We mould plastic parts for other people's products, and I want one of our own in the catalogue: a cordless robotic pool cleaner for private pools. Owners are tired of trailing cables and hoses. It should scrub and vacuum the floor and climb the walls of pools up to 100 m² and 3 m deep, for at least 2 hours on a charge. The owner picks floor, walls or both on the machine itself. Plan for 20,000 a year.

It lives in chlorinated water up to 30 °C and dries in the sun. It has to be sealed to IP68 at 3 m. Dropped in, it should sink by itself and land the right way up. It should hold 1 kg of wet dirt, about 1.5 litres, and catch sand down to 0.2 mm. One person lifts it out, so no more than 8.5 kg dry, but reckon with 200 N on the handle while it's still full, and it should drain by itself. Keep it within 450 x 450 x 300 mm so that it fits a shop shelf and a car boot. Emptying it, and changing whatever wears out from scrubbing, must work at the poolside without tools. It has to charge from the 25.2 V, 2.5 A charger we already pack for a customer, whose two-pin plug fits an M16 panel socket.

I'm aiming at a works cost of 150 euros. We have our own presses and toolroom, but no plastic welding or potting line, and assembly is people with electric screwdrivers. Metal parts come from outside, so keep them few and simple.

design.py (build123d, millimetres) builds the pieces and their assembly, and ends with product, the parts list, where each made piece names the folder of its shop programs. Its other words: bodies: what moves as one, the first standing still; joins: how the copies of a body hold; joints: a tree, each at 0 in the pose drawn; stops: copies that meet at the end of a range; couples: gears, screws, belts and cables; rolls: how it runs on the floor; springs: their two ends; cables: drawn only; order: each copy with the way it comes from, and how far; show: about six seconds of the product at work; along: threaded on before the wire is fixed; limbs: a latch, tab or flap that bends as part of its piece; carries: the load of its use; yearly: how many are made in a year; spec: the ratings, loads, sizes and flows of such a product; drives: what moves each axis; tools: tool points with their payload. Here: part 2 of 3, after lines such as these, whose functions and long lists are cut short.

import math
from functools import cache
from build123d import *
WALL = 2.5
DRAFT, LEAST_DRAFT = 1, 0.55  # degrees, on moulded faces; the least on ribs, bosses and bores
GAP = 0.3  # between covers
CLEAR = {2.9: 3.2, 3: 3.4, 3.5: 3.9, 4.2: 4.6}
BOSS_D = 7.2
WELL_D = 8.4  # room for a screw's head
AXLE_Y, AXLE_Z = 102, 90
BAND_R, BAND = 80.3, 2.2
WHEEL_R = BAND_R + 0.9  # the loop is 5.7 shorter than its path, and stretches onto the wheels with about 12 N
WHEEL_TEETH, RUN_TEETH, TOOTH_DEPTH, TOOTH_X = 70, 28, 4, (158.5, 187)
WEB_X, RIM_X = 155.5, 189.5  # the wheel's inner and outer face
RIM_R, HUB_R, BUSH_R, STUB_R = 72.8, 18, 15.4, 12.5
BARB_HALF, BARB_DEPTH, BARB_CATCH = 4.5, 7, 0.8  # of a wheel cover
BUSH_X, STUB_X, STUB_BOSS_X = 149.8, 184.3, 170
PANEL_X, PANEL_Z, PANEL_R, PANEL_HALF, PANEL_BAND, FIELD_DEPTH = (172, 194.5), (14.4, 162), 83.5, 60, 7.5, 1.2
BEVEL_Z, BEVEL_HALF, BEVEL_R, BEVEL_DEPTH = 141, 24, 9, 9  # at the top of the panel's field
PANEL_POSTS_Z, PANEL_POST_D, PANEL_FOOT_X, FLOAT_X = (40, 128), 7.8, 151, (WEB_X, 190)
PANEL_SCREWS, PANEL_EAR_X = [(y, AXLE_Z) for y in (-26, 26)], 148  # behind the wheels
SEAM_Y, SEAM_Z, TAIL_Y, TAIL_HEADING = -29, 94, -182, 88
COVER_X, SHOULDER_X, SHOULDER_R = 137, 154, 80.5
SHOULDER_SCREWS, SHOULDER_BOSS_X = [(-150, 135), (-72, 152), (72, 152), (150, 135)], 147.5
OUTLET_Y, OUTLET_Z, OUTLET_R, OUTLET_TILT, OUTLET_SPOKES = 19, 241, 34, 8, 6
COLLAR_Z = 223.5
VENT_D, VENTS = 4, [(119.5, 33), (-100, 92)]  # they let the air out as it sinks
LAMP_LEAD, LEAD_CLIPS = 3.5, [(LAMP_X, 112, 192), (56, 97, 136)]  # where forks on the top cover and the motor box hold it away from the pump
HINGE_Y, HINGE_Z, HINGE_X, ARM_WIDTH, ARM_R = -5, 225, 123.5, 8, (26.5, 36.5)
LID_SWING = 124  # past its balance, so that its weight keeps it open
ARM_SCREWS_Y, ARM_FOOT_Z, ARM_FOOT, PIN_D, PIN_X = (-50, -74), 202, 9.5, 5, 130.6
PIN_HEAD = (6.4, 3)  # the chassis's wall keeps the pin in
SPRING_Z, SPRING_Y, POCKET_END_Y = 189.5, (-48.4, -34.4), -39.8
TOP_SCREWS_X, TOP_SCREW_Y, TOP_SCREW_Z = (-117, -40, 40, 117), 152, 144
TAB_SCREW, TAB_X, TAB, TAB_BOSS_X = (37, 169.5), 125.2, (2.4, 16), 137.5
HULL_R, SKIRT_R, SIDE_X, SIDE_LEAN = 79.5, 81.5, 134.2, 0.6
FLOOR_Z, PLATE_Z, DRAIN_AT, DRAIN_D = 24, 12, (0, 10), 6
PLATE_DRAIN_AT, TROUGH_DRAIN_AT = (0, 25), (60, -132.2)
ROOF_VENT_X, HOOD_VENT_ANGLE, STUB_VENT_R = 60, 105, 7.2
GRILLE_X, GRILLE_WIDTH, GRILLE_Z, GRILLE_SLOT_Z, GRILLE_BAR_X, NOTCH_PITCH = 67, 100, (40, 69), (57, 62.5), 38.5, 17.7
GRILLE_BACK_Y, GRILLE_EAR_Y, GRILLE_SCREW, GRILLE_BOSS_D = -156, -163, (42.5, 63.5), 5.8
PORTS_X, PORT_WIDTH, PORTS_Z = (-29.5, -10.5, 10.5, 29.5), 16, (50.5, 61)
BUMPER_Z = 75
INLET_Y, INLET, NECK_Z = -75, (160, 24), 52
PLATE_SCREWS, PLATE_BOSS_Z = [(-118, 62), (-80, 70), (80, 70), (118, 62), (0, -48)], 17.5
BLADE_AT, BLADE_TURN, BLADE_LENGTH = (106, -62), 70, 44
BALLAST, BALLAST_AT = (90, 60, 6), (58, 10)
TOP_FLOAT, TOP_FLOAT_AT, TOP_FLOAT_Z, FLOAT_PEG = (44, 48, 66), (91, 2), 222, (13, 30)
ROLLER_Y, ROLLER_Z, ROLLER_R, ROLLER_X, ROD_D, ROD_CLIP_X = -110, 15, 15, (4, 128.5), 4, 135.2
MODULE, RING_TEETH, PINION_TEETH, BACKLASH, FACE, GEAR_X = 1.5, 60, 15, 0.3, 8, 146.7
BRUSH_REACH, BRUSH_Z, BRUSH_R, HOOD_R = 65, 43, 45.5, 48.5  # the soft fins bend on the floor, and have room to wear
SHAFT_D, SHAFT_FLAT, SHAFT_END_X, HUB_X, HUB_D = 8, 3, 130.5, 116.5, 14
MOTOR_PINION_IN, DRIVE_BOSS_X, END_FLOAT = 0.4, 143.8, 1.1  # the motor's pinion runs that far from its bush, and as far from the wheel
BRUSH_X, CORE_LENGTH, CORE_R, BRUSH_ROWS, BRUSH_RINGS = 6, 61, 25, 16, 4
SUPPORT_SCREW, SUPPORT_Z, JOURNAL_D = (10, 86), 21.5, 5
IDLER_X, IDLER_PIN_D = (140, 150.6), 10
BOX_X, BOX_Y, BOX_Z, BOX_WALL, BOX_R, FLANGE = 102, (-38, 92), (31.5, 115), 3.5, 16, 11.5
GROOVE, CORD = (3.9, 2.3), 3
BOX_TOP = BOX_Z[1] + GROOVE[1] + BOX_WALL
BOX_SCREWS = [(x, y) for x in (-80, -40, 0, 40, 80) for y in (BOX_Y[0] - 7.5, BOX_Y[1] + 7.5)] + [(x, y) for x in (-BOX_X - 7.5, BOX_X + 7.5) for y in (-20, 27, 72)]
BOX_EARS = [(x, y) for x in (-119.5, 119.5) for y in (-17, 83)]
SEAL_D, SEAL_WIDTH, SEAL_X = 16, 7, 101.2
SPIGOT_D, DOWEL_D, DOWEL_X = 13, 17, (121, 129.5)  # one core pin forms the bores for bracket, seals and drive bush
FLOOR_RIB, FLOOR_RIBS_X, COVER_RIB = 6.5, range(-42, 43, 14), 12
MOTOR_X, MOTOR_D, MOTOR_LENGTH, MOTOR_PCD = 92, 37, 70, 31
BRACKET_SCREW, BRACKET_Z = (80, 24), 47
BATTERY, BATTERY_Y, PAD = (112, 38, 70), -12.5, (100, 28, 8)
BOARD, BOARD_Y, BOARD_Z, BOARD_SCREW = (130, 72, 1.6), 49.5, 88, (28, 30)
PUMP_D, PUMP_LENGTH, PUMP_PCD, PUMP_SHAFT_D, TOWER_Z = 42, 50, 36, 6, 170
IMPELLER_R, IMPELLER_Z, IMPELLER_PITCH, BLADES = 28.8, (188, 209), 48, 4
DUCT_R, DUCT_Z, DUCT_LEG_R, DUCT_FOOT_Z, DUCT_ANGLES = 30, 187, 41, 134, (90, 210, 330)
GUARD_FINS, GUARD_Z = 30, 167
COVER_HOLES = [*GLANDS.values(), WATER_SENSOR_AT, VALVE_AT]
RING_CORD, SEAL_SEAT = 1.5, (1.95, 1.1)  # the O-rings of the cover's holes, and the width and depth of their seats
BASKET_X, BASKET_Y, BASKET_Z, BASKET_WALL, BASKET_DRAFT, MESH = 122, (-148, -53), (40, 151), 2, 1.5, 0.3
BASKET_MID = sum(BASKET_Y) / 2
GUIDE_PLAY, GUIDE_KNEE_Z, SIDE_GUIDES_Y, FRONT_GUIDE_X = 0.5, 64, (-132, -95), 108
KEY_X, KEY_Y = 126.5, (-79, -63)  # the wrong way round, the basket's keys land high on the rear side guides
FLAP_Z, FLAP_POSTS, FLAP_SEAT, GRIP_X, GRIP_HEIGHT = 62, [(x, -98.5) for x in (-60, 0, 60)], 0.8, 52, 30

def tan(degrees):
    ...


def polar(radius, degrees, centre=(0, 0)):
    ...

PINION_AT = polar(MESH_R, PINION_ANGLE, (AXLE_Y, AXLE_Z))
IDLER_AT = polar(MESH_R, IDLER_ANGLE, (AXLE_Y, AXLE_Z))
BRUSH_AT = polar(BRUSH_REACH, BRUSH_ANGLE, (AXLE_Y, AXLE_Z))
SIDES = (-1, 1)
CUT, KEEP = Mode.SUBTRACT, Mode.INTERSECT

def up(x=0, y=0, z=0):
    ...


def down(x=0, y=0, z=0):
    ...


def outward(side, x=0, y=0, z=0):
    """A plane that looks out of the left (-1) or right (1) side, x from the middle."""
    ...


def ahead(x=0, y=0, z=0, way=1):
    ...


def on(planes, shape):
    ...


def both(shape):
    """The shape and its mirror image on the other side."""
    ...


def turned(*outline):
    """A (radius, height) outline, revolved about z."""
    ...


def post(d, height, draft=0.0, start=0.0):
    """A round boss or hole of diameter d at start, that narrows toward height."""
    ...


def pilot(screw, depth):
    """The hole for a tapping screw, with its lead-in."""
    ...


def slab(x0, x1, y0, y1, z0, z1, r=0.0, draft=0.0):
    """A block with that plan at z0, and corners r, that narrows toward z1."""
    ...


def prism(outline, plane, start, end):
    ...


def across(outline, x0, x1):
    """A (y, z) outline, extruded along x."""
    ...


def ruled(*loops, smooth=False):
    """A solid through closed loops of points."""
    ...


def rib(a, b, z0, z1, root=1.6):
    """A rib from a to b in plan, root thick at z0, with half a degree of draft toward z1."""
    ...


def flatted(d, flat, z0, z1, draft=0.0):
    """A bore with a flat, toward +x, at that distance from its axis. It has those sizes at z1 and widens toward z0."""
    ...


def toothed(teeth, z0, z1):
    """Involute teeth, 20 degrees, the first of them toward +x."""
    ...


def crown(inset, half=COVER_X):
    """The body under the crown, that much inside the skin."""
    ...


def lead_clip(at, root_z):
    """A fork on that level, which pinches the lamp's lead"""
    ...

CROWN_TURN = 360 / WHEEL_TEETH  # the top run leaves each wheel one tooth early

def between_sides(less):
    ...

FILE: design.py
def hull_outline(r, x, top=SEAM_Z):
    """The lower half of the loop round both axles."""
    with BuildSketch(Plane.YZ.offset(x)) as outline:
        with BuildLine():
            ends = [polar(r, -1.5, (AXLE_Y, AXLE_Z)), (AXLE_Y + r + (top - AXLE_Z + 1) * tan(1.5), top)]
            for way in SIDES:
                ThreePointArc((way * AXLE_Y, AXLE_Z - r), *[(way * y, z) for y, z in (polar(r, -45, (AXLE_Y, AXLE_Z)), ends[0])])
                Line(*[(way * y, z) for y, z in ends])
            Line((-AXLE_Y, AXLE_Z - r), (AXLE_Y, AXLE_Z - r))
            Line((-ends[1][0], top), ends[1])
        make_face()
    return outline.sketch.face()


def hull(*rows, top=SEAM_Z):
    return Solid.make_loft([hull_outline(r, x, top).outer_wire() for r, x in rows], ruled=True)


def underside(thick):
    """What lies under the floor, the roller's tunnel and the brush's hood, grown by that thickness."""
    roller, r, hood = (ROLLER_Y, ROLLER_Z), ROLLER_R + 2.5 + thick, HOOD_R + thick
    floor = FLOOR_Z + thick
    rise = math.degrees(math.asin((floor - ROLLER_Z) / r))
    with BuildPart() as room:
        with BuildSketch(Plane.YZ):
            with BuildLine():
                ThreePointArc(polar(r, 177, roller), polar(r, 90, roller), polar(r, rise, roller))
                Polyline(polar(r, rise, roller), (BRUSH_AT[0] - hood - 0.7, floor), polar(hood, 178, BRUSH_AT))
                ThreePointArc(polar(hood, 178, BRUSH_AT), polar(hood, 135, BRUSH_AT), polar(hood, 90, BRUSH_AT))
                Polyline(polar(hood, 90, BRUSH_AT), (230, BRUSH_AT[1] + hood), (230, -30), (ROLLER_Y - r - 2.4, -30), polar(r, 177, roller))
            make_face()
        extrude(amount=140, both=True)
    return room.part


@cache
def under_chassis():
    """The underside between the side walls, which widens downward."""
    return underside(0) & prism([(-132.3, -30), (132.3, -30), (131, 100), (-131, 100)], Plane.XZ, -240, 240)


def grille_pockets(thick):
    """The two pockets in the rear wall; with a thickness, the bulges that they make inside."""
    if not thick:
        pocket = slab(-GRILLE_WIDTH / 2, GRILLE_WIDTH / 2, -14.5, 14.5, 0, 40, draft=-0.6)
        return on([ahead(side * GRILLE_X, GRILLE_BACK_Y, sum(GRILLE_Z) / 2, -1) for side in SIDES], pocket)
    half = GRILLE_WIDTH / 2 + thick
    return [slab(side * GRILLE_X - half, side * GRILLE_X + half, -200, GRILLE_BACK_Y + thick - 0.2, GRILLE_Z[1] + thick + 0.2, 20, draft=-0.6) for side in SIDES]


@cache
def in_chassis():
    """The room inside the chassis, open upward."""
    with BuildPart() as room:
        add(hull((HULL_R - WALL, -140), (HULL_R - WALL, 140)))
        add(slab(-140, 140, -220, 220, SEAM_Z, 270))
        add(underside(WALL), mode=CUT)
        add(grille_pockets(WALL), mode=CUT)
        add(between_sides(WALL), mode=KEEP)
    return room.part


def stub():
    """A hollow axle with the boss for its cap; z is the distance from the robot's middle, as in all pieces of the sides."""
    with BuildPart() as axle:
        add(turned((9.9, 133), (14, 133), (13.8, BUSH_X), (STUB_R, BUSH_X), (STUB_R - 0.33, STUB_X - 0.6), (STUB_R - 0.9, STUB_X), (10.4, STUB_X)))
        add(post(8.4, STUB_BOSS_X, LEAST_DRAFT, start=133))
        add([rib(polar(3, a), polar(11, a), 133, STUB_BOSS_X - 8, 1.8) for a in (45, 135, 225, 315)])
        for angle, r in ((30, 43), (90, 66), (150, 43), (210, 43), (270, 72), (330, 43)):  # gussets into the side wall
            add(Rot(0, 0, angle) * ruled(*[[(12, -w, z), (end, -w, z), (end, w, z), (12, w, z)] for z, w, end in ((133, 1, r), (GEAR_X - 0.7, 0.86, r / 2))]))
        add(down(0, 0, STUB_BOSS_X).location * pilot(4.2, 33), mode=CUT)
    return axle.part


def side_holes():
    """All that passes through a side wall of the chassis."""
    holes = [outward(1, 0, *at).location * post(18.02, 128, 0.6, start=GEAR_X - 0.7) for at in (PINION_AT, BRUSH_AT)]
    holes += [outward(1, 0, *TAB_SCREW).location * post(CLEAR[3.5], 144, start=128), outward(1, 0, ROLLER_Y, ROLLER_Z).location * post(ROD_D + 0.1, 140, start=128)]
    # each hollow axle floods and drains through two holes
    holes += [outward(1, 0, y, AXLE_Z + way * STUB_VENT_R).location * post(VENT_D, 128, DRAFT, start=140) for y in (-AXLE_Y, AXLE_Y) for way in SIDES]
    return [copy for hole in holes for copy in both(hole)]


def roof_vents():
    """They let the air out of the roller's tunnel and the brush's hood as it sinks"""
    roofs = [(ROLLER_Y, ROLLER_Z + ROLLER_R + WALL), polar(HOOD_R, HOOD_VENT_ANGLE, BRUSH_AT)]
    return on([up(side * ROOF_VENT_X, *at) for side in SIDES for at in roofs], post(VENT_D, WALL + 2, DRAFT, start=-2))


def grille_bosses(y):
    return [ahead(side * GRILLE_X + s * GRILLE_SCREW[0], y, GRILLE_SCREW[1]) for side in SIDES for s in SIDES]


def drain_ports():
    return [slab(x - PORT_WIDTH / 2, x + PORT_WIDTH / 2, GRILLE_BACK_Y - 1, GRILLE_BACK_Y + 5, *PORTS_Z) for x in (side * GRILLE_X + x for side in SIDES for x in PORTS_X)]


def basket_guide(reach, top, long):
    """A rib that lies along +x from the basket's wall. Its ramp catches a basket that comes down that far aside."""
    face = lambda z: GUIDE_PLAY - (BASKET_Z[1] - z) * tan(BASKET_DRAFT)
    outline = [(face(10), 10), (long + 1, 10), (long + 1, top), (reach, top), (face(GUIDE_KNEE_Z), GUIDE_KNEE_Z)]
    return rib((-6, 0), (long, 0), 15, top + 1, 2.9) & prism(outline, Plane.XZ, -3, 3)


def basket_guides():
    rear, front = BASKET_Y
    right = [Pos(BASKET_X, y) * basket_guide(10.9, SEAM_Z - 1, 12) for y in SIDE_GUIDES_Y] + [Pos(GRILLE_X, rear) * Rot(0, 0, -90) * basket_guide(18, SEAM_Z - 1, 34)]
    right += [Pos(FRONT_GUIDE_X, front) * Rot(0, 0, 90) * basket_guide(7, 85, 10), rib((FRONT_GUIDE_X - 6, front + 9), (FRONT_GUIDE_X + 6, front + 9), 15, 84, 2.7)]
    return [copy for guide in right for copy in both(guide)]


def tower_wells():
    wells = on([up(*at) for at in BOX_EARS], post(11.2, 95.5, 1.2, start=FLOOR_Z - 1))
    return wells + on([up(x, TOP_SCREW_Y) for x in TOP_SCREWS_X], post(10.4, TOP_SCREW_Z - 16, DRAFT, start=88))


def blade_place(side):
    return Pos(side * BLADE_AT[0], BLADE_AT[1]) * Rot(0, 0, side * BLADE_TURN)


@cache
def make_chassis():
    pin, sockets = IDLER_PIN_D / 2, [outward(1, 0, 0, z) for z in PANEL_POSTS_Z]
    with BuildPart() as side:
        add(hull((HULL_R - 0.3, 131.5), (SKIRT_R, 135), (SKIRT_R - 0.4, SHOULDER_X)))
        add(hull((SKIRT_R - 2.7, 133), (SKIRT_R - 2.3, SHOULDER_X + 1), top=SEAM_Z + 2).cut(between_sides(0)), mode=CUT)
        add(on([outward(1, 0, y, AXLE_Z) for y in (-AXLE_Y, AXLE_Y)], stub()))
        add([outward(1, 0, *at).location * post(23, x, DRAFT, start=133) for at, x in ((PINION_AT, DRIVE_BOSS_X), (BRUSH_AT, GEAR_X - 1.7))])
        add(outward(1, 0, *IDLER_AT).location * turned((0, 133), (pin + 1.9, 133), (pin + 1.8, IDLER_X[0] - GAP), (pin, IDLER_X[0] - GAP), (pin - 0.11, IDLER_X[1]), (0, IDLER_X[1])))
        add(on(sockets, post(PANEL_POST_D + 4.2, PANEL_FOOT_X + 4, DRAFT, start=133.5)))
        add(on([outward(1, 0, *at) for at in PANEL_SCREWS], post(BOSS_D + 0.4, PANEL_EAR_X, DRAFT, start=134)))
        add(on([outward(1, 0, *at) for at in SHOULDER_SCREWS], post(BOSS_D + 0.4, SHOULDER_BOSS_X, DRAFT, start=134.5)))
        add(outward(1, 0, *TAB_SCREW).location * post(BOSS_D + 1.4, TAB_BOSS_X, DRAFT, start=134.5))
        screwed_on = [(SHOULDER_BOSS_X, at, 12) for at in SHOULDER_SCREWS] + [(PANEL_EAR_X, at, 12.5) for at in PANEL_SCREWS]
        add([outward(-1, -x, *at).location * pilot(3.5, depth) for x, at, depth in [(IDLER_X[1], IDLER_AT, 16), *screwed_on]], mode=CUT)
        r = PANEL_POST_D / 2 + 0.1
        add(on(sockets, turned((0, 136), (r - 1.1, 136), (r - 0.9, PANEL_FOOT_X), (r, PANEL_FOOT_X), (r + 0.05, PANEL_FOOT_X + 3.4), (r + 0.6, PANEL_FOOT_X + 4), (0, PANEL_FOOT_X + 4))), mode=CUT)
    with BuildPart() as chassis:
        add(hull((HULL_R, -140), (HULL_R, 140)))
        add(crown(WALL + 0.1, 140))
        add(between_sides(0), mode=KEEP)
        add(both(side.part))
        add(in_chassis(), mode=CUT)
        # the basket rests on its rear seats and on the suction neck, between guides; towers for the motor box and the top cover
        seats = [rib((x, BASKET_Y[0] + 4), (x, ROLLER_Y - 22), 15, BASKET_Z[0], 2) for x in (-100, 100)]
        add([wall & hull((HULL_R - 1, -140), (HULL_R - 1, 140)) for wall in seats + basket_guides()])
        add(on([up(*at) for at in BOX_EARS], turned((0, FLOOR_Z + 1), (8, FLOOR_Z + 1), (6.5, 98), (3.8, 98), (3.6, BOX_Z[1] - BOX_WALL), (0, BOX_Z[1] - BOX_WALL))))
        add(on([up(x, TOP_SCREW_Y) for x in TOP_SCREWS_X], turned((0, 92), (7.6, 92), (6.9, TOP_SCREW_Z - 13.5), (3.8, TOP_SCREW_Z - 13.5), (3.6, TOP_SCREW_Z), (0, TOP_SCREW_Z))))
        add(under_chassis(), mode=CUT)
        add(tower_wells(), mode=CUT)
        # under the floor: bosses, ribs over ballast and blades, and the fork of the roller's rod
        feet = [(*at, PLATE_BOSS_Z) for at in PLATE_SCREWS] + [(s * SUPPORT_SCREW[0], SUPPORT_SCREW[1], SUPPORT_Z) for s in SIDES]
        add([Pos(x, y) * turned((0, z), (3.55, z), (3.7, FLOOR_Z + 1), (3.55, BOX_Z[0] - 0.7), (0, BOX_Z[0] - 0.7)) for x, y, z in feet])
        add([rib((s * 20, y), (s * 96, y), FLOOR_Z + 1, PLATE_Z + WALL + BALLAST[2]) for s in SIDES for y in (BALLAST_AT[1] - 20, BALLAST_AT[1] + 20)])
        add([blade_place(s) * rib((-18, 0), (18, 0), FLOOR_Z + 1, PLATE_Z + WALL + 2) for s in SIDES])
        fork = slab(-1.3, 1.3, ROLLER_Y - 8, ROLLER_Y + 8, ROLLER_Z + ROLLER_R + 3, ROLLER_Z - 3, draft=0.6) & underside(1)
        add(fork.cut(slab(-3, 3, ROLLER_Y - 2.1, ROLLER_Y + 2.1, ROLLER_Z + 2.1, 0, draft=-1)))
        holes = [up(x, y, z).location * pilot(3.5, BOX_Z[0] - 2.2 - z) for x, y, z in feet]
        holes += on([down(*at, BOX_Z[1] - BOX_WALL) for at in BOX_EARS], pilot(3.5, 14))
        holes += on([down(x, TOP_SCREW_Y, TOP_SCREW_Z) for x in TOP_SCREWS_X], pilot(3.5, 14)) + both(up(*TROUGH_DRAIN_AT, PLATE_Z).location * post(4, 10))
        holes += [slab(-INLET[0] / 2 - 2.3, INLET[0] / 2 + 2.3, INLET_Y - INLET[1] / 2 - 2.3, INLET_Y + INLET[1] / 2 + 2.3, FLOOR_Z - 1, FLOOR_Z + 4, r=5)]
        add(holes + side_holes() + roof_vents() + [up(*DRAIN_AT, FLOOR_Z - 1).location * post(DRAIN_D, 5)], mode=CUT)
        add(grille_pockets(0), mode=CUT)
        add(on(grille_bosses(GRILLE_EAR_Y), post(GRILLE_BOSS_D - 0.1, GRILLE_BACK_Y - GRILLE_EAR_Y + 1, -LEAST_DRAFT)))
        add(drain_ports() + on(grille_bosses(GRILLE_EAR_Y), pilot(2.9, 8.3)), mode=CUT)
        # the small bumper between the grilles
        middle = ahead(0, -AXLE_Y - math.sqrt(HULL_R**2 - (AXLE_Z - BUMPER_Z) ** 2), BUMPER_Z, -1).location
        add((middle * slab(-5.5, 5.5, -7, 7, -4, 4, r=4.5, draft=-2)).cut(hull((HULL_R - 1.3, -20), (HULL_R - 1.3, 20))), mode=CUT)
        add((middle * slab(-3.2, 3.2, -4.8, 4.8, -3.5, 1.2, r=2.5, draft=4)).cut(hull((HULL_R - 2, -20), (HULL_R - 2, 20))))
    return chassis.part


def inlet(grow, z0, z1, draft=DRAFT):
    """The suction slot, grown by a wall; it narrows upward."""
    less = (z0 - PLATE_Z) * tan(DRAFT) - grow
    return slab(-INLET[0] / 2 + less, INLET[0] / 2 - less, INLET_Y - INLET[1] / 2 + less, INLET_Y + INLET[1] / 2 - less, z0, z1, r=3 - less, draft=draft)


PLATE = (-130.8, 130.8, -91.5, 95.5)


def make_floor_plate():
    top = PLATE_Z + WALL
    with BuildPart() as plate:
        add(slab(*PLATE, FLOOR_Z, PLATE_Z, r=6, draft=4))
        add(slab(*[v - math.copysign(2, v) for v in PLATE], FLOOR_Z + 1, top, r=4, draft=4), mode=CUT)
        add([inlet(2, top - 1, NECK_Z - 1.4), inlet(2, NECK_Z - 1.4, NECK_Z, 35)])
        add(inlet(0, PLATE_Z - 1, NECK_Z + 1), mode=CUT)
        screws = [up(*at) for at in PLATE_SCREWS]
        add(on(screws, post(WELL_D + 4.4, PLATE_BOSS_Z, 5, start=top - 1)))
        add(on(screws, post(WELL_D, PLATE_BOSS_Z - 2.3, 3, start=PLATE_Z - 1)) + on(screws, post(CLEAR[3.5], 20, start=10)), mode=CUT)
        for side in SIDES:  # a fence round each ballast plate
            x, y, (long, wide, _) = side * BALLAST_AT[0], BALLAST_AT[1], BALLAST
            add([rib((x + s * (long / 2 + 1.3), y - 25), (x + s * (long / 2 + 1.3), y + 25), top - 1, top + 6) for s in SIDES])
            add([rib((x - 30, y + s * (wide / 2 + 1.3)), (x + 30, y + s * (wide / 2 + 1.3)), top - 1, top + 6) for s in SIDES])
        add([blade_place(side) * slab(-BLADE_LENGTH / 2 - 0.2, BLADE_LENGTH / 2 + 0.2, -1.7, 1.7, PLATE_Z - 1, top + 1) for side in SIDES], mode=CUT)
        add(slab(-2.8, 2.8, 90, 100, 16.2, FLOOR_Z + 1, draft=-3), mode=CUT)  # for the brush support
        add(up(*PLATE_DRAIN_AT, PLATE_Z - 1).location * post(DRAIN_D, 5), mode=CUT)
    return plate.part


def make_guide_blade():
    with BuildPart() as blade:
        add(slab(-BLADE_LENGTH / 2 - 2, BLADE_LENGTH / 2 + 2, -4.5, 4.5, 0, 2, r=2, draft=2))
        add(slab(-BLADE_LENGTH / 2, BLADE_LENGTH / 2, -1.5, 1.5, 0, -12.5, draft=3))
    return blade.part


def make_ballast():
    with BuildPart() as plate:
        Box(*BALLAST, align=(Align.CENTER, Align.CENTER, Align.MIN))
    return plate.part


def make_float():
    """Closed-cell foam that fills the waist behind a side panel."""
    (x0, x1), (z0, z1) = FLOAT_X, PANEL_Z
    with BuildPart() as block:
        add(outward(1).location * slab(-44, 44, z0 + 3, z1 - 3, x0, x1, draft=DRAFT))
        add(prism([(x1 + 1, BEVEL_Z - 16), (x1 + 1, z1), (x1 - 12, z1)], Plane.XZ, -60, 60), mode=CUT)
        add(on([outward(1, 0, y, AXLE_Z) for y in (-AXLE_Y, AXLE_Y)], post(2 * PANEL_R + 5, x1 + 1, -DRAFT, start=x0 - 1)), mode=CUT)
        add(on([outward(1, PANEL_FOOT_X, 0, z) for z in PANEL_POSTS_Z], post(PANEL_POST_D - 0.3, x1 + 1 - PANEL_FOOT_X, -0.7)), mode=CUT)
    return block.part


def make_top_float():
    """z = 0 at its top. With the four floats the robot weighs 1.5 to 3.3 N in water, and their lift above the ballast rights it as it sinks."""
    wide, long, high = TOP_FLOAT
    with BuildPart() as block:
        add(slab(-wide / 2, wide / 2, -long / 2, long / 2, 0, -high, r=5, draft=DRAFT))
        add(post(FLOAT_PEG[0] - 1.4, -FLOAT_PEG[1] - 2, LEAST_DRAFT), mode=CUT)
    return block.part


DRAIN_FLAP, FLAP_MID = (GRILLE_WIDTH - 6, 20.6), 58.4  # it hangs on the chassis's bosses, and swings clear of the grille
DRAIN_FLAP_HOLES = [(side * GRILLE_SCREW[0], GRILLE_SCREW[1] - FLAP_MID) for side in SIDES]


def make_drain_flap():
    with BuildPart() as flap:
        with BuildSketch():
            RectangleRounded(*DRAIN_FLAP, 2)
            with Locations(*DRAIN_FLAP_HOLES):
                Circle(GRILLE_BOSS_D / 2, mode=CUT)
        extrude(amount=1)
    return flap.part


# ---------------------------------------------------------------- wheels and gears
def bush_taper(x):
    return (x - BUSH_X) * tan(LEAST_DRAFT)


def wheel_keys(grow):
    return [Rot(0, 0, a) * slab(BUSH_R - 1.5, BUSH_R + 1.2 + grow, -1.5 - grow, 1.5 + grow, BUSH_X + 1, BUSH_X + 9 + grow, draft=DRAFT) for a in (0, 180)]


def wheel_grooves(closed):
    """Every other groove is closed inward (0) or outward (1), so that the wheel holds the track's teeth both ways."""
    ends = (TOOTH_X[0] - 0.5, RIM_X + 1) if not closed else (TOOTH_X[1] + 0.5, WEB_X - 1)
    floor = BAND_R - TOOTH_DEPTH - 0.15 - 0.3 * closed
    groove = ruled(*[[(WHEEL_R + 1 + more, -2.2 - more, z), (WHEEL_R + 1 + more, 2.2 + more, z), (floor - more, 1.35 + more, z), (floor - more, -1.35 - more, z)] for z, more in zip(ends, (0, 0.33))])
    return [Rot(0, 0, CROWN_TURN * k - 90) * groove for k in range(closed, WHEEL_TEETH, 2)]


def barb_channels():
    """They key the cover by its barbs, and end in a ledge for them. They run out through the web, so that the mould has no undercut."""
    channel = post(2 * (RIM_R + 1.3), WEB_X - 1, -LEAST_DRAFT, start=RIM_X - BARB_DEPTH) & slab(RIM_R - 2, 90, 0.3 - BARB_HALF, BARB_HALF - 0.3, RIM_X - BARB_DEPTH, WEB_X - 1, draft=-LEAST_DRAFT)
    return [Rot(0, 0, a) * channel for a in range(0, 360, 90)]


@cache
def make_idler_wheel():
    web, hub = WEB_X + WALL, BUSH_X + 2.2
    with BuildPart() as wheel:
        rim = [(WHEEL_R, WEB_X), (WHEEL_R, web), (WHEEL_R - 0.32, RIM_X), (RIM_R + 0.9, RIM_X), (RIM_R + 0.3, RIM_X - 1), (RIM_R, web)]
        boss = [(HUB_R, web), (HUB_R - 0.3, STUB_X - GAP), (BUSH_R - bush_taper(STUB_X - GAP), STUB_X - GAP), (BUSH_R - bush_taper(hub), hub), (HUB_R + 0.4, hub), (HUB_R + 0.5, WEB_X)]
        add(turned(*rim, *boss))
        add(wheel_grooves(0) + wheel_grooves(1) + barb_channels(), mode=CUT)
        add([rib(polar(HUB_R - 1, a), polar(RIM_R + 1, a), web - 1, web + 14, 1.8) for a in (quarter + s * 14 for quarter in range(0, 360, 90) for s in SIDES)])
        with BuildSketch(up(z=WEB_X - 1)):
            with PolarLocations(30, 4, 45):  # drain holes; further out the web is whole, and keeps the brush's pinion in
                Circle(8)
        extrude(amount=WALL + 2, mode=CUT)
        add(wheel_keys(0.1), mode=CUT)
    return wheel.part


def make_drive_wheel():
    with BuildPart() as wheel:
        add(make_idler_wheel())
        add(toothed(RING_TEETH, WEB_X - FACE, WEB_X).cut(post(MODULE * RING_TEETH - 8.5, WEB_X + 1, DRAFT, start=WEB_X - FACE - 1)))
    return wheel.part


def make_wheel_bush():
    flange, end = BUSH_X + 2.2, STUB_X - GAP
    with BuildPart() as bush:
        add(turned((STUB_R + 0.8, BUSH_X + 0.2), (HUB_R, BUSH_X + 0.2), (HUB_R, flange), (BUSH_R + 0.02 - bush_taper(flange), flange), (BUSH_R + 0.02 - bush_taper(end - 0.5), end - 0.5), (BUSH_R - 0.8, end), (STUB_R + 0.13 - bush_taper(end), end), (STUB_R + 0.13, BUSH_X + 0.9)))
        add(wheel_keys(0))
    return bush.part


def make_hub_cap():
    with BuildPart() as cap:
        add(turned((2.3, STUB_BOSS_X), (6.8, STUB_BOSS_X), (7.4, STUB_X), (HUB_R + 1, STUB_X), (HUB_R + 0.8, STUB_X + WALL), (5.1, STUB_X + WALL), (4.6, STUB_BOSS_X + WALL), (2.3, STUB_BOSS_X + WALL)))
    return cap.part


def make_pinion():
    """On the motor's shaft and on the brush's: teeth, a long journal and a bore with a flat."""
    with BuildPart() as pinion:
        add(toothed(PINION_TEETH, GEAR_X, GEAR_X + FACE))
        add(turned((0, HUB_X), (HUB_D / 2 - 0.7, HUB_X), (HUB_D / 2 - 0.28, HUB_X + 0.6), (HUB_D / 2, GEAR_X), (0, GEAR_X)))
        add(turned((0, SHAFT_END_X + WALL), (3.9, SHAFT_END_X + WALL), (4.2, GEAR_X + WALL), (6.6, GEAR_X + WALL), (6.8, GEAR_X + FACE + 1), (0, GEAR_X + FACE + 1)), mode=CUT)
        add([flatted(SHAFT_D + 0.02, SHAFT_FLAT + 0.01, HUB_X - 1, SHAFT_END_X, LEAST_DRAFT), post(CLEAR[3], GEAR_X, start=HUB_X)], mode=CUT)
    return pinion.part


def make_gear_bush():
    """Its flange lies between the chassis's boss and the pinion."""
    top = GEAR_X - GAP
    with BuildPart() as bush:
        add(turned((HUB_D / 2 + 0.02, 134.5), (8.5, 134.5), (8.94, 135.3), (9.04, top - 1.4), (11, top - 1.4), (11, top), (HUB_D / 2 + 0.6, top), (HUB_D / 2 + 0.13, top - 0.5)))
    return bush.part


def make_drive_bush():
    """It is pressed through the chassis into the motor box, and so dowels the box in line with the pinion's bearing."""
    top, (tip, mouth), r = GEAR_X - MOTOR_PINION_IN - END_FLOAT, DOWEL_X, DOWEL_D / 2
    with BuildPart() as bush:
        outside = [(r - 0.7, tip), (r - 0.03, tip + 1), (r + 0.06, mouth + 1), (8.91, 132.5), (9.03, DRIVE_BOSS_X), (11, DRIVE_BOSS_X), (11, top)]
        add(turned(*outside, (HUB_D / 2 + 0.7, top), (HUB_D / 2 + 0.23, top - 0.5), (HUB_D / 2, tip)))
    return bush.part


def make_idler_gear():
    with BuildPart() as gear:
        add(toothed(PINION_TEETH, GEAR_X, GEAR_X + FACE))
        add(post(IDLER_PIN_D + 5, IDLER_X[0], DRAFT, start=GEAR_X))
        add([post(IDLER_PIN_D + 0.28, IDLER_X[1], LEAST_DRAFT, start=IDLER_X[0] - 1), post(13.2, GEAR_X + FACE + 1, -2, start=IDLER_X[1] - GAP)], mode=CUT)
    return gear.part


# ---------------------------------------------------------------- brush and rear roller
def make_brush_shaft():
    """z = 0 at the robot's middle. The M3 thread is at the outer end."""
    with BuildPart() as shaft:
        add(turned((0, 0.5), (JOURNAL_D / 2 - 0.4, 0.5), (JOURNAL_D / 2, 0.9), (JOURNAL_D / 2, BRUSH_X), (SHAFT_D / 2, BRUSH_X), (SHAFT_D / 2, SHAFT_END_X - 0.5), (SHAFT_D / 2 - 0.5, SHAFT_END_X), (0, SHAFT_END_X)))
        add(slab(SHAFT_FLAT, 6, -5, 5, BRUSH_X - 1, SHAFT_END_X + 1), mode=CUT)
        add(down(0, 0, SHAFT_END_X).location * turned((0, 0), (1.5, 0), (1.5, 10), (1.25, 10), (1.25, 13), (0, 13.75)), mode=CUT)
    return shaft.part


CORE_DISC, CORE_RECESS = 2, BRUSH_X + 2 * CORE_LENGTH - HUB_X
RING_LENGTH = 2 * (CORE_LENGTH - CORE_DISC) / BRUSH_RINGS


def dovetail(z0, z1, grow0, grow1):
    """The groove along a core, toward +x, in which the two ends of each ring are hooked."""
    return ruled(*[[(CORE_R + 1.5, -2 - g, z), (CORE_R + 1.5, 2 + g, z), (CORE_R - 3 - g, 4.2 + 1.5 * g, z), (CORE_R - 3 - g, -4.2 - 1.5 * g, z)] for z, g in ((z0, grow0), (z1, grow1))])


def make_brush_core():
    """A cup with its end disc at z = 0; two stand mouth to mouth on a shaft."""
    with BuildPart() as core:
        outside = [(8.2, 0), (CORE_R + 6, 0), (CORE_R + 6, CORE_DISC), (CORE_R + 0.4, CORE_DISC), (CORE_R - 0.3, CORE_LENGTH)]
        inside = [(CORE_R - 1.6, CORE_LENGTH), (CORE_R - 2.4, CORE_DISC), (10.2, CORE_DISC), (9.9, CORE_RECESS + 2), (6.3, CORE_RECESS + 2), (6.1, CORE_RECESS + 8), (0, CORE_RECESS + 8), (0, CORE_RECESS), (8, CORE_RECESS)]
        add(turned(*outside, *inside))
        add([rib(polar(9, a), polar(CORE_R - 1, a), 1, CORE_RECESS + 1, 1.5) for a in range(45, 360, 90)])
        add(slab(CORE_R - 5.6, CORE_R + 2, -7.2, 7.2, 1, CORE_LENGTH, draft=LEAST_DRAFT) & post(2 * CORE_R - 1.6, CORE_LENGTH))
        add(dovetail(CORE_DISC, CORE_LENGTH, 0, 0.65), mode=CUT)
        add(on([up(*polar(16, a), -1) for a in (90, 180, 270)], post(8, CORE_DISC + 2)), mode=CUT)  # the drum floods and drains through these
        add(Rot(0, 0, 180) * flatted(SHAFT_D - 0.1, SHAFT_FLAT - 0.05, CORE_RECESS + 9, CORE_RECESS - 0.5), mode=CUT)
    return core.part


def make_brush_ring():
    """It is slit, so that a worn one peels off and a new one wraps on with the brush in place.
    The seam takes the place of one row of fins, and leaves a thumb room to press its ends into the core."""
    long = RING_LENGTH
    with BuildPart() as ring:
        add(turned((CORE_R - 0.2, 0), (CORE_R + 3.2, 0), (CORE_R + 2.9, long), (CORE_R - 0.5, long)))
        fin = ruled(*[[(CORE_R + 2, -w - 0.2, z), (r, -w, z), (r, w, z), (CORE_R + 2, w + 0.2, z)] for z, w, r in ((0, 0.75, BRUSH_R), (long - 1.5, 0.48, BRUSH_R - 0.3))])
        add([Rot(0, 0, k * 360 / BRUSH_ROWS) * fin for k in range(1, BRUSH_ROWS)])
        add(dovetail(0, long, 0, 0.32))
        add(slab(CORE_R - 5, CORE_R + 5, -0.85, 0.85, -1, long + 1, draft=LEAST_DRAFT), mode=CUT)
    return ring.part


def make_brush_support():
    (y, z), (screw_x, screw_y) = BRUSH_AT, SUPPORT_SCREW
    outline = [(screw_y - 5, SUPPORT_Z - WALL), (94, 16.6), (106, 16.6), (y + 5, z - 8), (y + 8, z), (y + 4, z + HOOD_R - 0.4), (y - 4, z + HOOD_R - 0.4), (y - 11, z + 8), (103, 32), (100, FLOOR_Z - GAP), (screw_y - 5, FLOOR_Z - GAP)]
    with BuildPart() as support:
        add(across(outline, -1.5, 1.5))
        add(both(outward(1, 0, y, z).location * post(12, BRUSH_X - GAP, 2)))
        add(both(outward(1, 0, screw_y, SUPPORT_Z - WALL / 2).location * slab(-5, 5, -WALL / 2 - 0.1, WALL / 2 + 0.1, 0, screw_x + 5, draft=LEAST_DRAFT)))
        add(outward(1, 0, y, z).location * post(JOURNAL_D + 0.25, 8, start=-8), mode=CUT)
        add(on([up(side * screw_x, screw_y, 15) for side in SIDES], post(CLEAR[3.5], 10)), mode=CUT)
    return support.part


def roller_section():
    fins = [point for a in range(0, 360, 30) for point in (polar(8, a - 6), polar(ROLLER_R, a - 2), polar(ROLLER_R, a + 2), polar(8, a + 6), polar(8, a + 15))]
    return fins, [polar(6, a) for a in range(0, 360, 10)]  # the bore is round


def make_rear_roller():
    outline, bore = roller_section()
    with BuildPart() as roller:
        with BuildSketch():
            Polygon(*outline, align=None)
            Polygon(*bore, align=None, mode=CUT)
        extrude(amount=ROLLER_X[1] - ROLLER_X[0])
    return roller.part


def make_roller_plug():
    with BuildPart() as plug:
        add(turned((ROD_D / 2 + 0.12, -WALL), (10, -WALL), (10, 0), (6.2, 0), (6.1, 9), (5.3, 10), (3.9, 10), (3.7, 3), (ROD_D / 2 + 0.12, 3)))
    return plug.part


ROD_END, ROD_GROOVE = ROD_CLIP_X + 2.5, (3.2, 0.7)  # for DIN 6799 3.2


def make_roller_rod():
    r, foot, width = ROD_D / 2, ROD_GROOVE[0] / 2, ROD_GROOVE[1]
    end = [(r, ROD_CLIP_X), (foot, ROD_CLIP_X), (foot, ROD_CLIP_X + width), (r, ROD_CLIP_X + width), (r, ROD_END - 0.4), (r - 0.4, ROD_END), (0, ROD_END)]
    with BuildPart() as rod:
        add(turned(*end, *[(radius, -z) for radius, z in reversed(end)]))
    return rod.part


# ---------------------------------------------------------------- lid hinge
SPOKE_STOP = 179.7  # the spoke's direction when it meets the top cover


def make_hinge_arm():
    """A gooseneck of I section; its origin is on the pivot. At the end of its swing the spoke meets the top cover's edge."""
    foot, (inner, outer), screws = ARM_FOOT_Z - HINGE_Z, ARM_R, [y - HINGE_Y for y in ARM_SCREWS_Y]
    spoke, sole = LID_SWING + SPOKE_STOP, foot - ARM_FOOT
    half, web, less, axis = ARM_WIDTH / 2, 1.6, 0.05, outward(1).location
    bar = lambda y0, y1, z0, z1, half=half: both(axis * slab(y0, y1, z0, z1, 0, half, draft=0.7))
    recess = lambda y0, y1, z0, z1: both(axis * slab(y0, y1, z0, z1, half + 0.1, web, draft=2))
    sector = lambda top, end: across([(-60, top), (-60, -60), polar(61, end), polar(top / math.sin(math.radians(end)), end)], -5, 5)
    with BuildPart() as arm:
        add(axis * turned((outer, 0), (outer - less, half), (inner + less, half), (inner, 0), (inner + less, -half), (outer - less, -half)))
        add(sector(foot - 0.3, spoke), mode=KEEP)
        add(both(axis * post(13.4, half, 0.7)))
        add([Rot(spoke, 0, 0) * part for part in bar(0, outer - 0.3, -2, 6.4)])
        add(bar(screws[1], -16.5, sole, foot))
        add([pad for y in screws for pad in bar(y - 4.8, y + 4.8, sole, foot, half + 1.5)])
        groove = axis * turned((inner + WALL, half + 0.1), (outer - WALL, half + 0.1), (outer - WALL - 0.1, web), (inner + WALL + 0.1, web))
        add(both(groove & sector(foot - WALL, spoke + 5.5)) + [Rot(spoke, 0, 0) * part for part in recess(6, outer - 3.5, 0.5, 3.9)], mode=CUT)
        add(recess(screws[1] + 5.3, screws[0] - 5.3, sole + WALL, foot - WALL) + recess(screws[0] + 5.3, -17, sole + WALL, foot - WALL), mode=CUT)
        add(axis * post(PIN_D + 0.2, 5, start=-5), mode=CUT)
        add(on([up(0, y, sole - 1) for y in screws], post(CLEAR[3.5], ARM_FOOT + 2)), mode=CUT)
    return arm.part


PIN_OUTLINE = [(0, -16), (PIN_D / 2 - 0.5, -16), (PIN_D / 2, -15.5), (PIN_D / 2, 0), (PIN_HEAD[0] / 2, 0), (PIN_HEAD[0] / 2, PIN_HEAD[1] - 0.4), (PIN_HEAD[0] / 2 - 0.4, PIN_HEAD[1]), (0, PIN_HEAD[1])]


def make_hinge_pin():
    with BuildPart() as pin:
        add(turned(*PIN_OUTLINE))
    return pin.part


SPRING = {"wire": 0.5, "outer": 7, "active_coils": 8, "free_length": 19, "fitted_length": round(SPRING_Y[1] - SPRING_Y[0], 1)}

def make_latch_spring():
    with BuildPart() as spring:
        with BuildSketch():
            Circle(SPRING["outer"] / 2)
            Circle(SPRING["outer"] / 2 - SPRING["wire"], mode=CUT)
        extrude(amount=SPRING["fitted_length"])
    return spring.part


# ---------------------------------------------------------------- motor box and pump
def box_plan(grow, z0, z1, draft=0.0):
    return slab(-BOX_X - grow, BOX_X + grow, BOX_Y[0] - grow, BOX_Y[1] + grow, z0, z1, r=BOX_R + grow, draft=draft)


BATTERY_Z = BOX_Z[0] + BOX_WALL + FLOOR_RIB
BOARD_POSTS = [(sx * BOARD_SCREW[0], BOARD_Y + sy * BOARD_SCREW[1]) for sx in SIDES for sy in SIDES]
BRACKET_POSTS = [(sx * BRACKET_SCREW[0], PINION_AT[0] + sy * BRACKET_SCREW[1]) for sx in SIDES for sy in SIDES]


def in_box():
    return box_plan(-BOX_WALL, BOX_Z[1], BOX_Z[0] + BOX_WALL, DRAFT)


def post_wells():
    return on([up(*at) for at in BOARD_POSTS], post(6.4, BOARD_Z - 12, 1.2, start=BOX_Z[0] - 1))


def seal_seat(floor, bore):
    """For two lip seals of 16 x 7, one behind the other, over a bore through the wall."""
    top = floor + 2 * SEAL_WIDTH + GAP
    return turned((0, floor - 6), (bore / 2, floor - 6), (bore / 2, floor), (SEAL_D / 2, floor), (SEAL_D / 2, top - 0.5), (SEAL_D / 2 + 0.4, top), (0, top))


def dowel_bore():
    start, mouth, r = SEAL_X + 2 * SEAL_WIDTH + GAP, DOWEL_X[1], DOWEL_D / 2 + 0.03
    return turned((0, start), (r - 0.13, start), (r, mouth - 0.8), (r + 0.8, mouth), (0, mouth))


def make_motor_box():
    (bottom, rim), floor = BOX_Z, BOX_Z[0] + BOX_WALL
    seat, under = rim + GROOVE[1], rim - BOX_WALL
    with BuildPart() as box:
        add(box_plan(0, rim, bottom, DRAFT))
        add(box_plan(FLANGE, rim, under, DRAFT))
        add([slab(x - 12 * (x > 0) - 5.5, x + 12 * (x < 0) + 5.5, y - 6, y + 6, rim, under, r=4, draft=DRAFT) for x, y in BOX_EARS])
        add(on([outward(side, 0, *PINION_AT) for side in SIDES], post(23, DOWEL_X[1], LEAST_DRAFT, start=BOX_X - 3)))
        add(in_box(), mode=CUT)
        # the gasket's groove lies between two ribs
        add(box_plan(-GROOVE[0] / 2, rim, seat).cut(box_plan(-BOX_WALL, rim, seat)))
        add(box_plan(GROOVE[0] / 2 + 1.6, rim, seat).cut(box_plan(GROOVE[0] / 2, rim, seat)))
        add(on([up(*at) for at in BOX_SCREWS], turned((0, rim - 10), (3.4, rim - 10), (3.55, under + 1), (3.1, rim), (3, seat), (0, seat))))
        # ribs across the whole floor bear the water's pressure and keep the battery above a leak; the brackets' posts are tied to the end walls
        (long, wide, _), front, cradle = BATTERY, BATTERY_Y + BATTERY[1] / 2 + 1.4, BATTERY_Z + 12
        add([rib((x, BOX_Y[0] + 3), (x, BOX_Y[1] - 3), floor - 1, BATTERY_Z, 2.4) for x in (*FLOOR_RIBS_X, -long / 2 - 1.4, long / 2 + 1.4)])
        add([rib((-BOX_X + 3, front), (BOX_X - 3, front), floor - 1, cradle, 2.2)] + [rib((s * (long / 2 + 1.4), BOX_Y[0] + 3), (s * (long / 2 + 1.4), front), floor - 1, cradle, 2.2) for s in SIDES])
        add([rib((x, BOX_Y[0] + 3), (x, BATTERY_Y - wide / 2 - 0.2), floor - 1, cradle, 2.2) for x in FLOOR_RIBS_X[::3]])
        add([rib((x, y), (math.copysign(BOX_X - 3, x), y), floor - 1, BRACKET_Z - 0.5, 2.6) for x, y in BRACKET_POSTS])
        add(on([up(*at) for at in BOARD_POSTS], turned((0, floor - 1), (5.8, floor - 1), (4.9, BOARD_Z - 9.5), (3.1, BOARD_Z - 9.5), (3, BOARD_Z), (0, BOARD_Z))))
        add(on([up(*at) for at in BRACKET_POSTS], post(BOSS_D + 0.4, BRACKET_Z, DRAFT, start=floor - 1)))
        holes = post_wells() + on([down(*at, BOARD_Z) for at in BOARD_POSTS], pilot(2.9, 9.5)) + on([down(*at, BRACKET_Z) for at in BRACKET_POSTS], pilot(3.5, 12))
        holes += on([down(*at, seat) for at in BOX_SCREWS], pilot(3.5, 11)) + on([up(*at, under - 1) for at in BOX_EARS], post(CLEAR[3.5], 6))
        add(holes + [outward(side, 0, *PINION_AT).location * bore for side in SIDES for bore in (seal_seat(SEAL_X, SPIGOT_D + 0.04), dowel_bore())], mode=CUT)
    return box.part


def make_box_gasket():
    with BuildPart() as gasket:
        with BuildSketch(mode=Mode.PRIVATE) as plan:
            RectangleRounded(2 * BOX_X, BOX_Y[1] - BOX_Y[0], BOX_R)
        with BuildSketch(Plane.XZ.shift_origin((BOX_X, 0, 0))):
            Circle(CORD / 2)
        sweep(path=plan.sketch.wire())
    return gasket.part


PUMP_SCREWS = [polar(PUMP_PCD / 2, a, (0, OUTLET_Y)) for a in (45, 135, 225, 315)]
PAD_Z = BATTERY_Z + BATTERY[2]


def tower(inset):
    return Pos(0, OUTLET_Y) * post(PUMP_D + 11 - 2 * inset, TOWER_Z - inset, DRAFT, start=BOX_TOP - 1 - inset)


def sealed_hole(d):
    """For a screw or gland with an O-ring under its head."""
    wide, deep = SEAL_SEAT
    return turned((0, -5), (d / 2 + 0.1, -5), (d / 2 + 0.1, -deep), (d / 2 + wide, -deep), (d / 2 + wide, 1), (0, 1))


def make_box_cover():
    under = BOX_TOP - BOX_WALL
    with BuildPart() as cover:
        add(box_plan(FLANGE, under, BOX_TOP, DRAFT))
        add(tower(0))
        add([rib(a, b, BOX_TOP - 1, BOX_TOP + COVER_RIB, 2.4) for a, b in [((-100, OUTLET_Y), (100, OUTLET_Y)), ((-100, -22), (100, -22)), ((-100, 53), (100, 53))] + [((x, -36), (x, 53)) for x in (-60, 60)] + [((x, 30), (x, 90)) for x in (-18, 18)] + [((0, -36), (0, 0))]])
        add(on([up(*polar(DUCT_LEG_R, a, (0, OUTLET_Y))) for a in DUCT_ANGLES], post(BOSS_D + 0.4, DUCT_FOOT_Z, DRAFT, start=BOX_TOP - 1)))
        add(Pos(0, OUTLET_Y) * post(21, TOWER_Z + 2 * SEAL_WIDTH + GAP, DRAFT, start=TOWER_Z - 1))
        add(tower(BOX_WALL), mode=CUT)
        add(lead_clip(LEAD_CLIPS[1], BOX_TOP - 1))
        holes = on([up(*at, under - 1) for at in BOX_SCREWS], post(CLEAR[3.5], 6))
        holes += on([up(*at, BOX_TOP) for at in COVER_HOLES], sealed_hole(12))
        holes += on([up(*at, TOWER_Z) for at in PUMP_SCREWS], sealed_hole(3))
        holes += on([down(*polar(DUCT_LEG_R, a, (0, OUTLET_Y)), DUCT_FOOT_Z) for a in DUCT_ANGLES], pilot(3.5, 13))
        add(holes + [Pos(0, OUTLET_Y) * seal_seat(TOWER_Z, PUMP_SHAFT_D + 0.6)], mode=CUT)
    return cover.part


MOTOR_SCREWS = [polar(MOTOR_PCD / 2, a) for a in (45, 135, 225, 315)]


def bracket_bore():
    return outward(1, MOTOR_X).location * turned((0, 0), (6.5, 0), (6.08, 0.4), (6.08, 2.3), (4.7, 2.3), (4.6, 10), (0, 10))


def make_motor_bracket():
    """The motor's axis is the x axis. The gearhead's pilot sits in its bore; six crush ribs centre its spigot in the bore behind the seals."""
    foot, (screw_x, screw_y) = BRACKET_Z - PINION_AT[1], BRACKET_SCREW
    r, collar, tip = SPIGOT_D / 2, MOTOR_X + 4.5, SEAL_X - 0.4
    with BuildPart() as bracket:
        with BuildSketch(Plane.YZ.offset(MOTOR_X)):
            Circle(20)
            Polygon((-28, foot), (28, foot), (28, foot + 5), (18, 9), (-18, 9), (-28, foot + 5), align=None)
        extrude(amount=3)
        add(outward(1).location * turned((0, MOTOR_X + 2), (r + 1.5, MOTOR_X + 2), (r + 1.5, collar), (r - 0.15, collar), (r - 0.2, tip - 0.6), (r - 0.7, tip), (0, tip)))
        crush = turned((r - 1, collar - 1), (r + 0.04, collar - 1), (r + 0.04, tip - 1.2), (r - 0.6, tip - 0.1), (r - 1, tip - 0.1)) & slab(0, SPIGOT_D, -0.4, 0.4, collar - 1, tip)
        add([outward(1).location * Rot(0, 0, a) * crush for a in range(0, 360, 60)])
        add(bracket_bore(), mode=CUT)
        for s in SIDES:
            add(ruled(*[[(x, s * (19 + less), foot - more), (x, s * (28 - less), foot - more), (x, s * (28 - less), foot + 3 + more), (x, s * (19 + less), foot + 3 + more)] for x, less, more in ((MOTOR_X, 0, 0.12), (screw_x - 5, 0.2, -0.05))]))
            add(ruled(*[[(x, s * (19 + less), foot + 2), (x, s * (20.7 - less), foot + 2), (x, s * (20.7 - less), z), (x, s * (19 + less), z)] for x, less, z in ((MOTOR_X, 0, 2), (screw_x - 5, 0.2, foot + 4))]))
        add(on([up(screw_x, s * screw_y, foot - 1) for s in SIDES], post(CLEAR[3.5], 5)), mode=CUT)
        add(on([outward(1, MOTOR_X + 3, *at) for at in MOTOR_SCREWS], turned((0, -4), (1.7, -4), (1.7, -1.66), (3.36, 0), (0, 0))), mode=CUT)
    return bracket.part


def blade(reach=0.0, thick=2.0):
    """A screw surface of even pitch; with a reach, all that lies under its middle."""
    loops, sweep_angle = [], 64
    for a in (sweep_angle * (k / 4 - 0.5) for k in range(5)):
        z = IMPELLER_Z[0] + 11 + IMPELLER_PITCH * a / 360
        inner, outer = polar(5.5, a), polar(IMPELLER_R + 2, a)
        loops.append([(*inner, z - thick * 0.9 - reach), (*outer, z - thick / 2 - reach), (*outer, z + thick / 2 * (not reach)), (*inner, z + thick * 0.9 * (not reach))])
    return ruled(*loops, smooth=True)


def make_impeller():
    z0, z1 = IMPELLER_Z
    with BuildPart() as impeller:
        add([Rot(0, 0, 360 * k / BLADES) * blade() for k in range(BLADES)])
        add(post(2 * IMPELLER_R, z1, start=z0), mode=KEEP)
        add(turned((0, z0), (6.5, z0), (6.25, z1), (4.5, z1 + WALL), (0, z1 + WALL)))
        add([Rot(0, 0, 360 * k / BLADES) * (blade(reach=30) & post(13.2, z1, -DRAFT, start=z0)) for k in range(BLADES)])  # under a blade the hub's draft runs downward
        add([flatted(PUMP_SHAFT_D + 0.02, 2.51, z0 - 1, z1, LEAST_DRAFT), post(CLEAR[3], z1 + 4, start=z0)], mode=CUT)
    return impeller.part


def duct_leg(inset):
    return post(WELL_D + 4.4 - 2 * inset - 0.6, DUCT_Z + 2 + inset, -0.6, start=DUCT_FOOT_Z + inset * 1.25)


def make_duct():
    legs, top = [up(*polar(DUCT_LEG_R, a)) for a in DUCT_ANGLES], COLLAR_Z - 3 - GAP
    with BuildPart() as duct:
        add(turned((DUCT_R + 3, DUCT_Z), (DUCT_R + 7, DUCT_Z), (DUCT_R + 7, DUCT_Z + 2), (DUCT_R + 4, DUCT_Z + 2), (DUCT_R + 2.3, DUCT_Z + 4.5), (DUCT_R + 2, top), (DUCT_R - 0.2, top), (DUCT_R + 0.1, DUCT_Z + 4), (DUCT_R + 1, DUCT_Z + 1.5)))
        add(on(legs, duct_leg(0)))
        # fins round the intake, with gaps of 4 at most, keep a child's fingers from the blades; three of them run into the legs
        guard = [DUCT_ANGLES[0] + 360 * k / GUARD_FINS for k in range(GUARD_FINS)]
        add([rib(polar(DUCT_R + 1.2, a), polar(DUCT_R + 6.8, a), DUCT_Z + 1.8, GUARD_Z, 3) for a in guard])
        add(on(legs, duct_leg(2)) + on(legs, post(CLEAR[3.5], DUCT_FOOT_Z + 4, start=DUCT_FOOT_Z - 1)), mode=CUT)
    return duct.part


def make_main_board():
    with BuildPart() as board:
        with BuildSketch():
            RectangleRounded(*BOARD[:2], 3)
            with GridLocations(2 * BOARD_SCREW[0], 2 * BOARD_SCREW[1], 2, 2):
                Circle(CLEAR[2.9] / 2, mode=CUT)
        extrude(amount=BOARD[2])
    return board.part


def sheet(long, wide, thick, r=2):
    with BuildPart() as blank:
        with BuildSketch():
            RectangleRounded(long, wide, r)
        extrude(amount=thick)
    return blank.part


def make_battery_pad():
    return sheet(*PAD)


# ---------------------------------------------------------------- filter basket
MESH_Z, LONG_MESH, END_MESH, LID_MESH = 93, (222, 96), (74, 96), (226, 35)
WINDOWS_X, WINDOW, LEDGE_Z = (-83, -27.7, 27.7, 83), (49, 41), BASKET_Z[1] - 10
LID_MESH_Y, HOOK_X, HOOK_HALF, LEDGE = 24.5, 42, 7, 1.4


def basket_plan(grow, z0, z1, draft=BASKET_DRAFT):
    return slab(-BASKET_X - grow, BASKET_X + grow, BASKET_Y[0] - grow, BASKET_Y[1] + grow, z0, z1, r=10 + grow, draft=draft)


def basket_walls():
    """A plane on the inside of each wall, at the middle of its mesh, that looks outward: front, rear, left, right."""
    less, walls = BASKET_WALL + (BASKET_Z[1] - MESH_Z) * tan(BASKET_DRAFT), []
    for x, y in ((0, 1), (0, -1), (-1, 0), (1, 0)):
        origin = (x * (BASKET_X - less), BASKET_MID + y * (BASKET_Y[1] - BASKET_MID - less), MESH_Z)
        walls.append(Plane(origin, x_dir=(-y, x, 0), z_dir=(x, y, -tan(BASKET_DRAFT))))
    return walls


def make_long_mesh():
    return sheet(*LONG_MESH, MESH)


def make_end_mesh():
    return sheet(*END_MESH, MESH)


def make_lid_mesh():
    return sheet(*LID_MESH, MESH)


def basket_meshes():
    return on(basket_walls()[:2], make_long_mesh()) + on(basket_walls()[2:], make_end_mesh())


def at_hooks(shape):
    """A copy at each of the lid's six hooks; the shape's +x points out of the basket's wall."""
    places = [Pos(x, y) * Rot(0, 0, angle) for y, angle in zip(BASKET_Y, (-90, 90)) for x in (-HOOK_X, HOOK_X)]
    return [place * shape for place in places + [Pos(s * BASKET_X, BASKET_MID) * Rot(0, 0, 90 - 90 * s) for s in SIDES]]


def make_basket():
    (bottom, top), (wide, high), rows = BASKET_Z, WINDOW, (-23.5, 23.5)
    with BuildPart() as basket:
        add(basket_plan(0, top, bottom))
        add(at_hooks(slab(-1.6, LEDGE, -10, 10, LEDGE_Z, LEDGE_Z + 2)))
        for x in ((a + b) / 2 for a, b in zip(WINDOWS_X, WINDOWS_X[1:])):  # a rib on each stile of the long walls
            add(on(basket_walls()[:2], ruled(*[[(x - w, -y, z), (x + w, -y, z), (x + w, y, z), (x - w, y, z)] for w, y, z in ((1.1, 48, 1.9), (0.9, 32, 5))])))
        key = slab(BASKET_X - 4, KEY_X, *KEY_Y, bottom, bottom + 2.4, draft=DRAFT)
        add(both(key) + both(prism([(BASKET_X - 4, bottom + 1), (KEY_X - 0.5, bottom + 1), (KEY_X - 0.5, bottom + 3), (BASKET_X - 4, bottom + 8.5)], Plane.XZ, -sum(KEY_Y) / 2 - 1, -sum(KEY_Y) / 2 + 1)))
        add(basket_plan(-BASKET_WALL, top, bottom + BASKET_WALL), mode=CUT)
        # the socket has a lead-in, and a ledge that seats on the neck's rim
        add([inlet(4.3, bottom + 1, NECK_Z + 2), inlet(2, NECK_Z + 1, FLAP_Z)])
        add([inlet(3.5, bottom, bottom + 1.8, 35), inlet(2.3, bottom - 1, NECK_Z), inlet(0, NECK_Z - 1, FLAP_Z + 1)], mode=CUT)
        add(on([up(*at) for at in FLAP_POSTS], turned((0, bottom + 1), (4.05, bottom + 1), (3.8, FLAP_Z), (2.7, FLAP_Z), (2.7, FLAP_Z + FLAP_SEAT), (0, FLAP_Z + FLAP_SEAT))))
        add(on([down(*at, FLAP_Z + FLAP_SEAT) for at in FLAP_POSTS], pilot(2.9, 20)), mode=CUT)
        windows = [copy for x in WINDOWS_X for y in rows for copy in on(basket_walls()[:2], slab(x - wide / 2, x + wide / 2, y - high / 2, y + high / 2, 0.1, 4, r=3, draft=-5))]
        windows += [copy for y in rows for copy in on(basket_walls()[2:], slab(-32, 32, y - high / 2, y + high / 2, 0.1, 4, r=3, draft=-5))]
        add(windows, mode=CUT)
        add(basket_meshes(), mode=CUT)
    return basket.part


def lid_meshes():
    return on([up(0, BASKET_MID + s * LID_MESH_Y, BASKET_Z[1]) for s in SIDES], make_lid_mesh())


def hook_windows():
    """The mould reaches through them to the barbs."""
    return at_hooks(slab(0.2, LEDGE + GAP + 0.2, -HOOK_HALF, HOOK_HALF, LEDGE_Z - 0.1, BASKET_Z[1] + 3, draft=-0.6))


def make_basket_lid():
    """The basket's rim lies between its skirt and its lip, so that the walls can't bulge out from under it."""
    under, hook = BASKET_Z[1], LEDGE + GAP
    with BuildPart() as lid:
        add(basket_plan(hook + 2, under, under + 2, 3))
        add(basket_plan(-BASKET_WALL - 0.25, under, under - 9, 2).cut(basket_plan(-BASKET_WALL - 2.2, under, under - 9, -1)))
        add(basket_plan(2.2, under, under - 4, 2).cut(basket_plan(0.2, under, under - 4, -8), *at_hooks(slab(-1, 4, -14.5, 14.5, under, under - 4, draft=-2))))
        add(at_hooks(slab(hook, hook + 1.8, -13, 13, under, LEDGE_Z - 3.5, draft=0.6)))
        add(at_hooks(prism([(hook + 0.5, LEDGE_Z - 0.1), (LEDGE - 0.8, LEDGE_Z - 0.1), (LEDGE - 0.8, LEDGE_Z - 0.7), (hook + 0.5, LEDGE_Z - 3.4)], Plane.XZ, -HOOK_HALF, HOOK_HALF)))
        add(hook_windows(), mode=CUT)
        add([slab(x - WINDOW[0] / 2, x + WINDOW[0] / 2, y - 14, y + 14, under + 0.1, under + 3, r=3, draft=-5) for x in WINDOWS_X for y in (BASKET_MID - LID_MESH_Y, BASKET_MID + LID_MESH_Y)], mode=CUT)
        add(lid_meshes(), mode=CUT)
        add(on([up(s * GRIP_X, BASKET_MID, under - 1) for s in SIDES], post(CLEAR[3.5], 4)), mode=CUT)
    return lid.part


def make_basket_handle():
    """z = 0 on the basket's lid."""
    with BuildPart() as handle:
        add(slab(-GRIP_X - 9, GRIP_X + 9, -7.5, 7.5, GRIP_HEIGHT - 8, GRIP_HEIGHT, r=7, draft=3))
        fillet(handle.edges().group_by(Axis.Z)[-1], 2)
        add(slab(-GRIP_X - 7, GRIP_X + 7, -5.5, 5.5, GRIP_HEIGHT - 9, GRIP_HEIGHT - 2, r=5, draft=3), mode=CUT)
        add(on([up(s * GRIP_X) for s in SIDES], post(BOSS_D, GRIP_HEIGHT - 1, -LEAST_DRAFT)))
        add(on([up(s * GRIP_X) for s in SIDES], pilot(3.5, GRIP_HEIGHT - 2)), mode=CUT)
    return handle.part


INLET_FLAP, INLET_FLAP_Y, FLAP_HOLE = (172, 47), -82, 5.5


def make_inlet_flap():
    with BuildPart() as flap:
        add(sheet(*INLET_FLAP, 1, 3))
        add(on([up(x, y - INLET_FLAP_Y, -1) for x, y in FLAP_POSTS], post(FLAP_HOLE, 3)), mode=CUT)
    return flap.part


# ---------------------------------------------------------------- bought parts
def pan_screw(d, length, head, high, point):
    with BuildPart() as screw:
        add(turned((0, -length), (point[0], -length), (d / 2, point[1] - length), (d / 2, 0), (head / 2, 0), (head / 2, 0.5 * high), (0.45 * head, 0.8 * high), (0.3 * head, high), (0, high)))
        add([Rot(0, 0, a) * slab(-0.26 * head, 0.26 * head, -0.35, 0.35, 0.35 * high, high + 1) for a in (0, 90)], mode=CUT)
    return screw.part


def tapping_screw(d, length):
    return pan_screw(d, length, round(1.89 * d, 1), 0.83 * d, (0.1 * d, 0.8 * d))


def make_m3_screw():
    return pan_screw(3, 10, 5.6, 2.4, (1.15, 0.36))
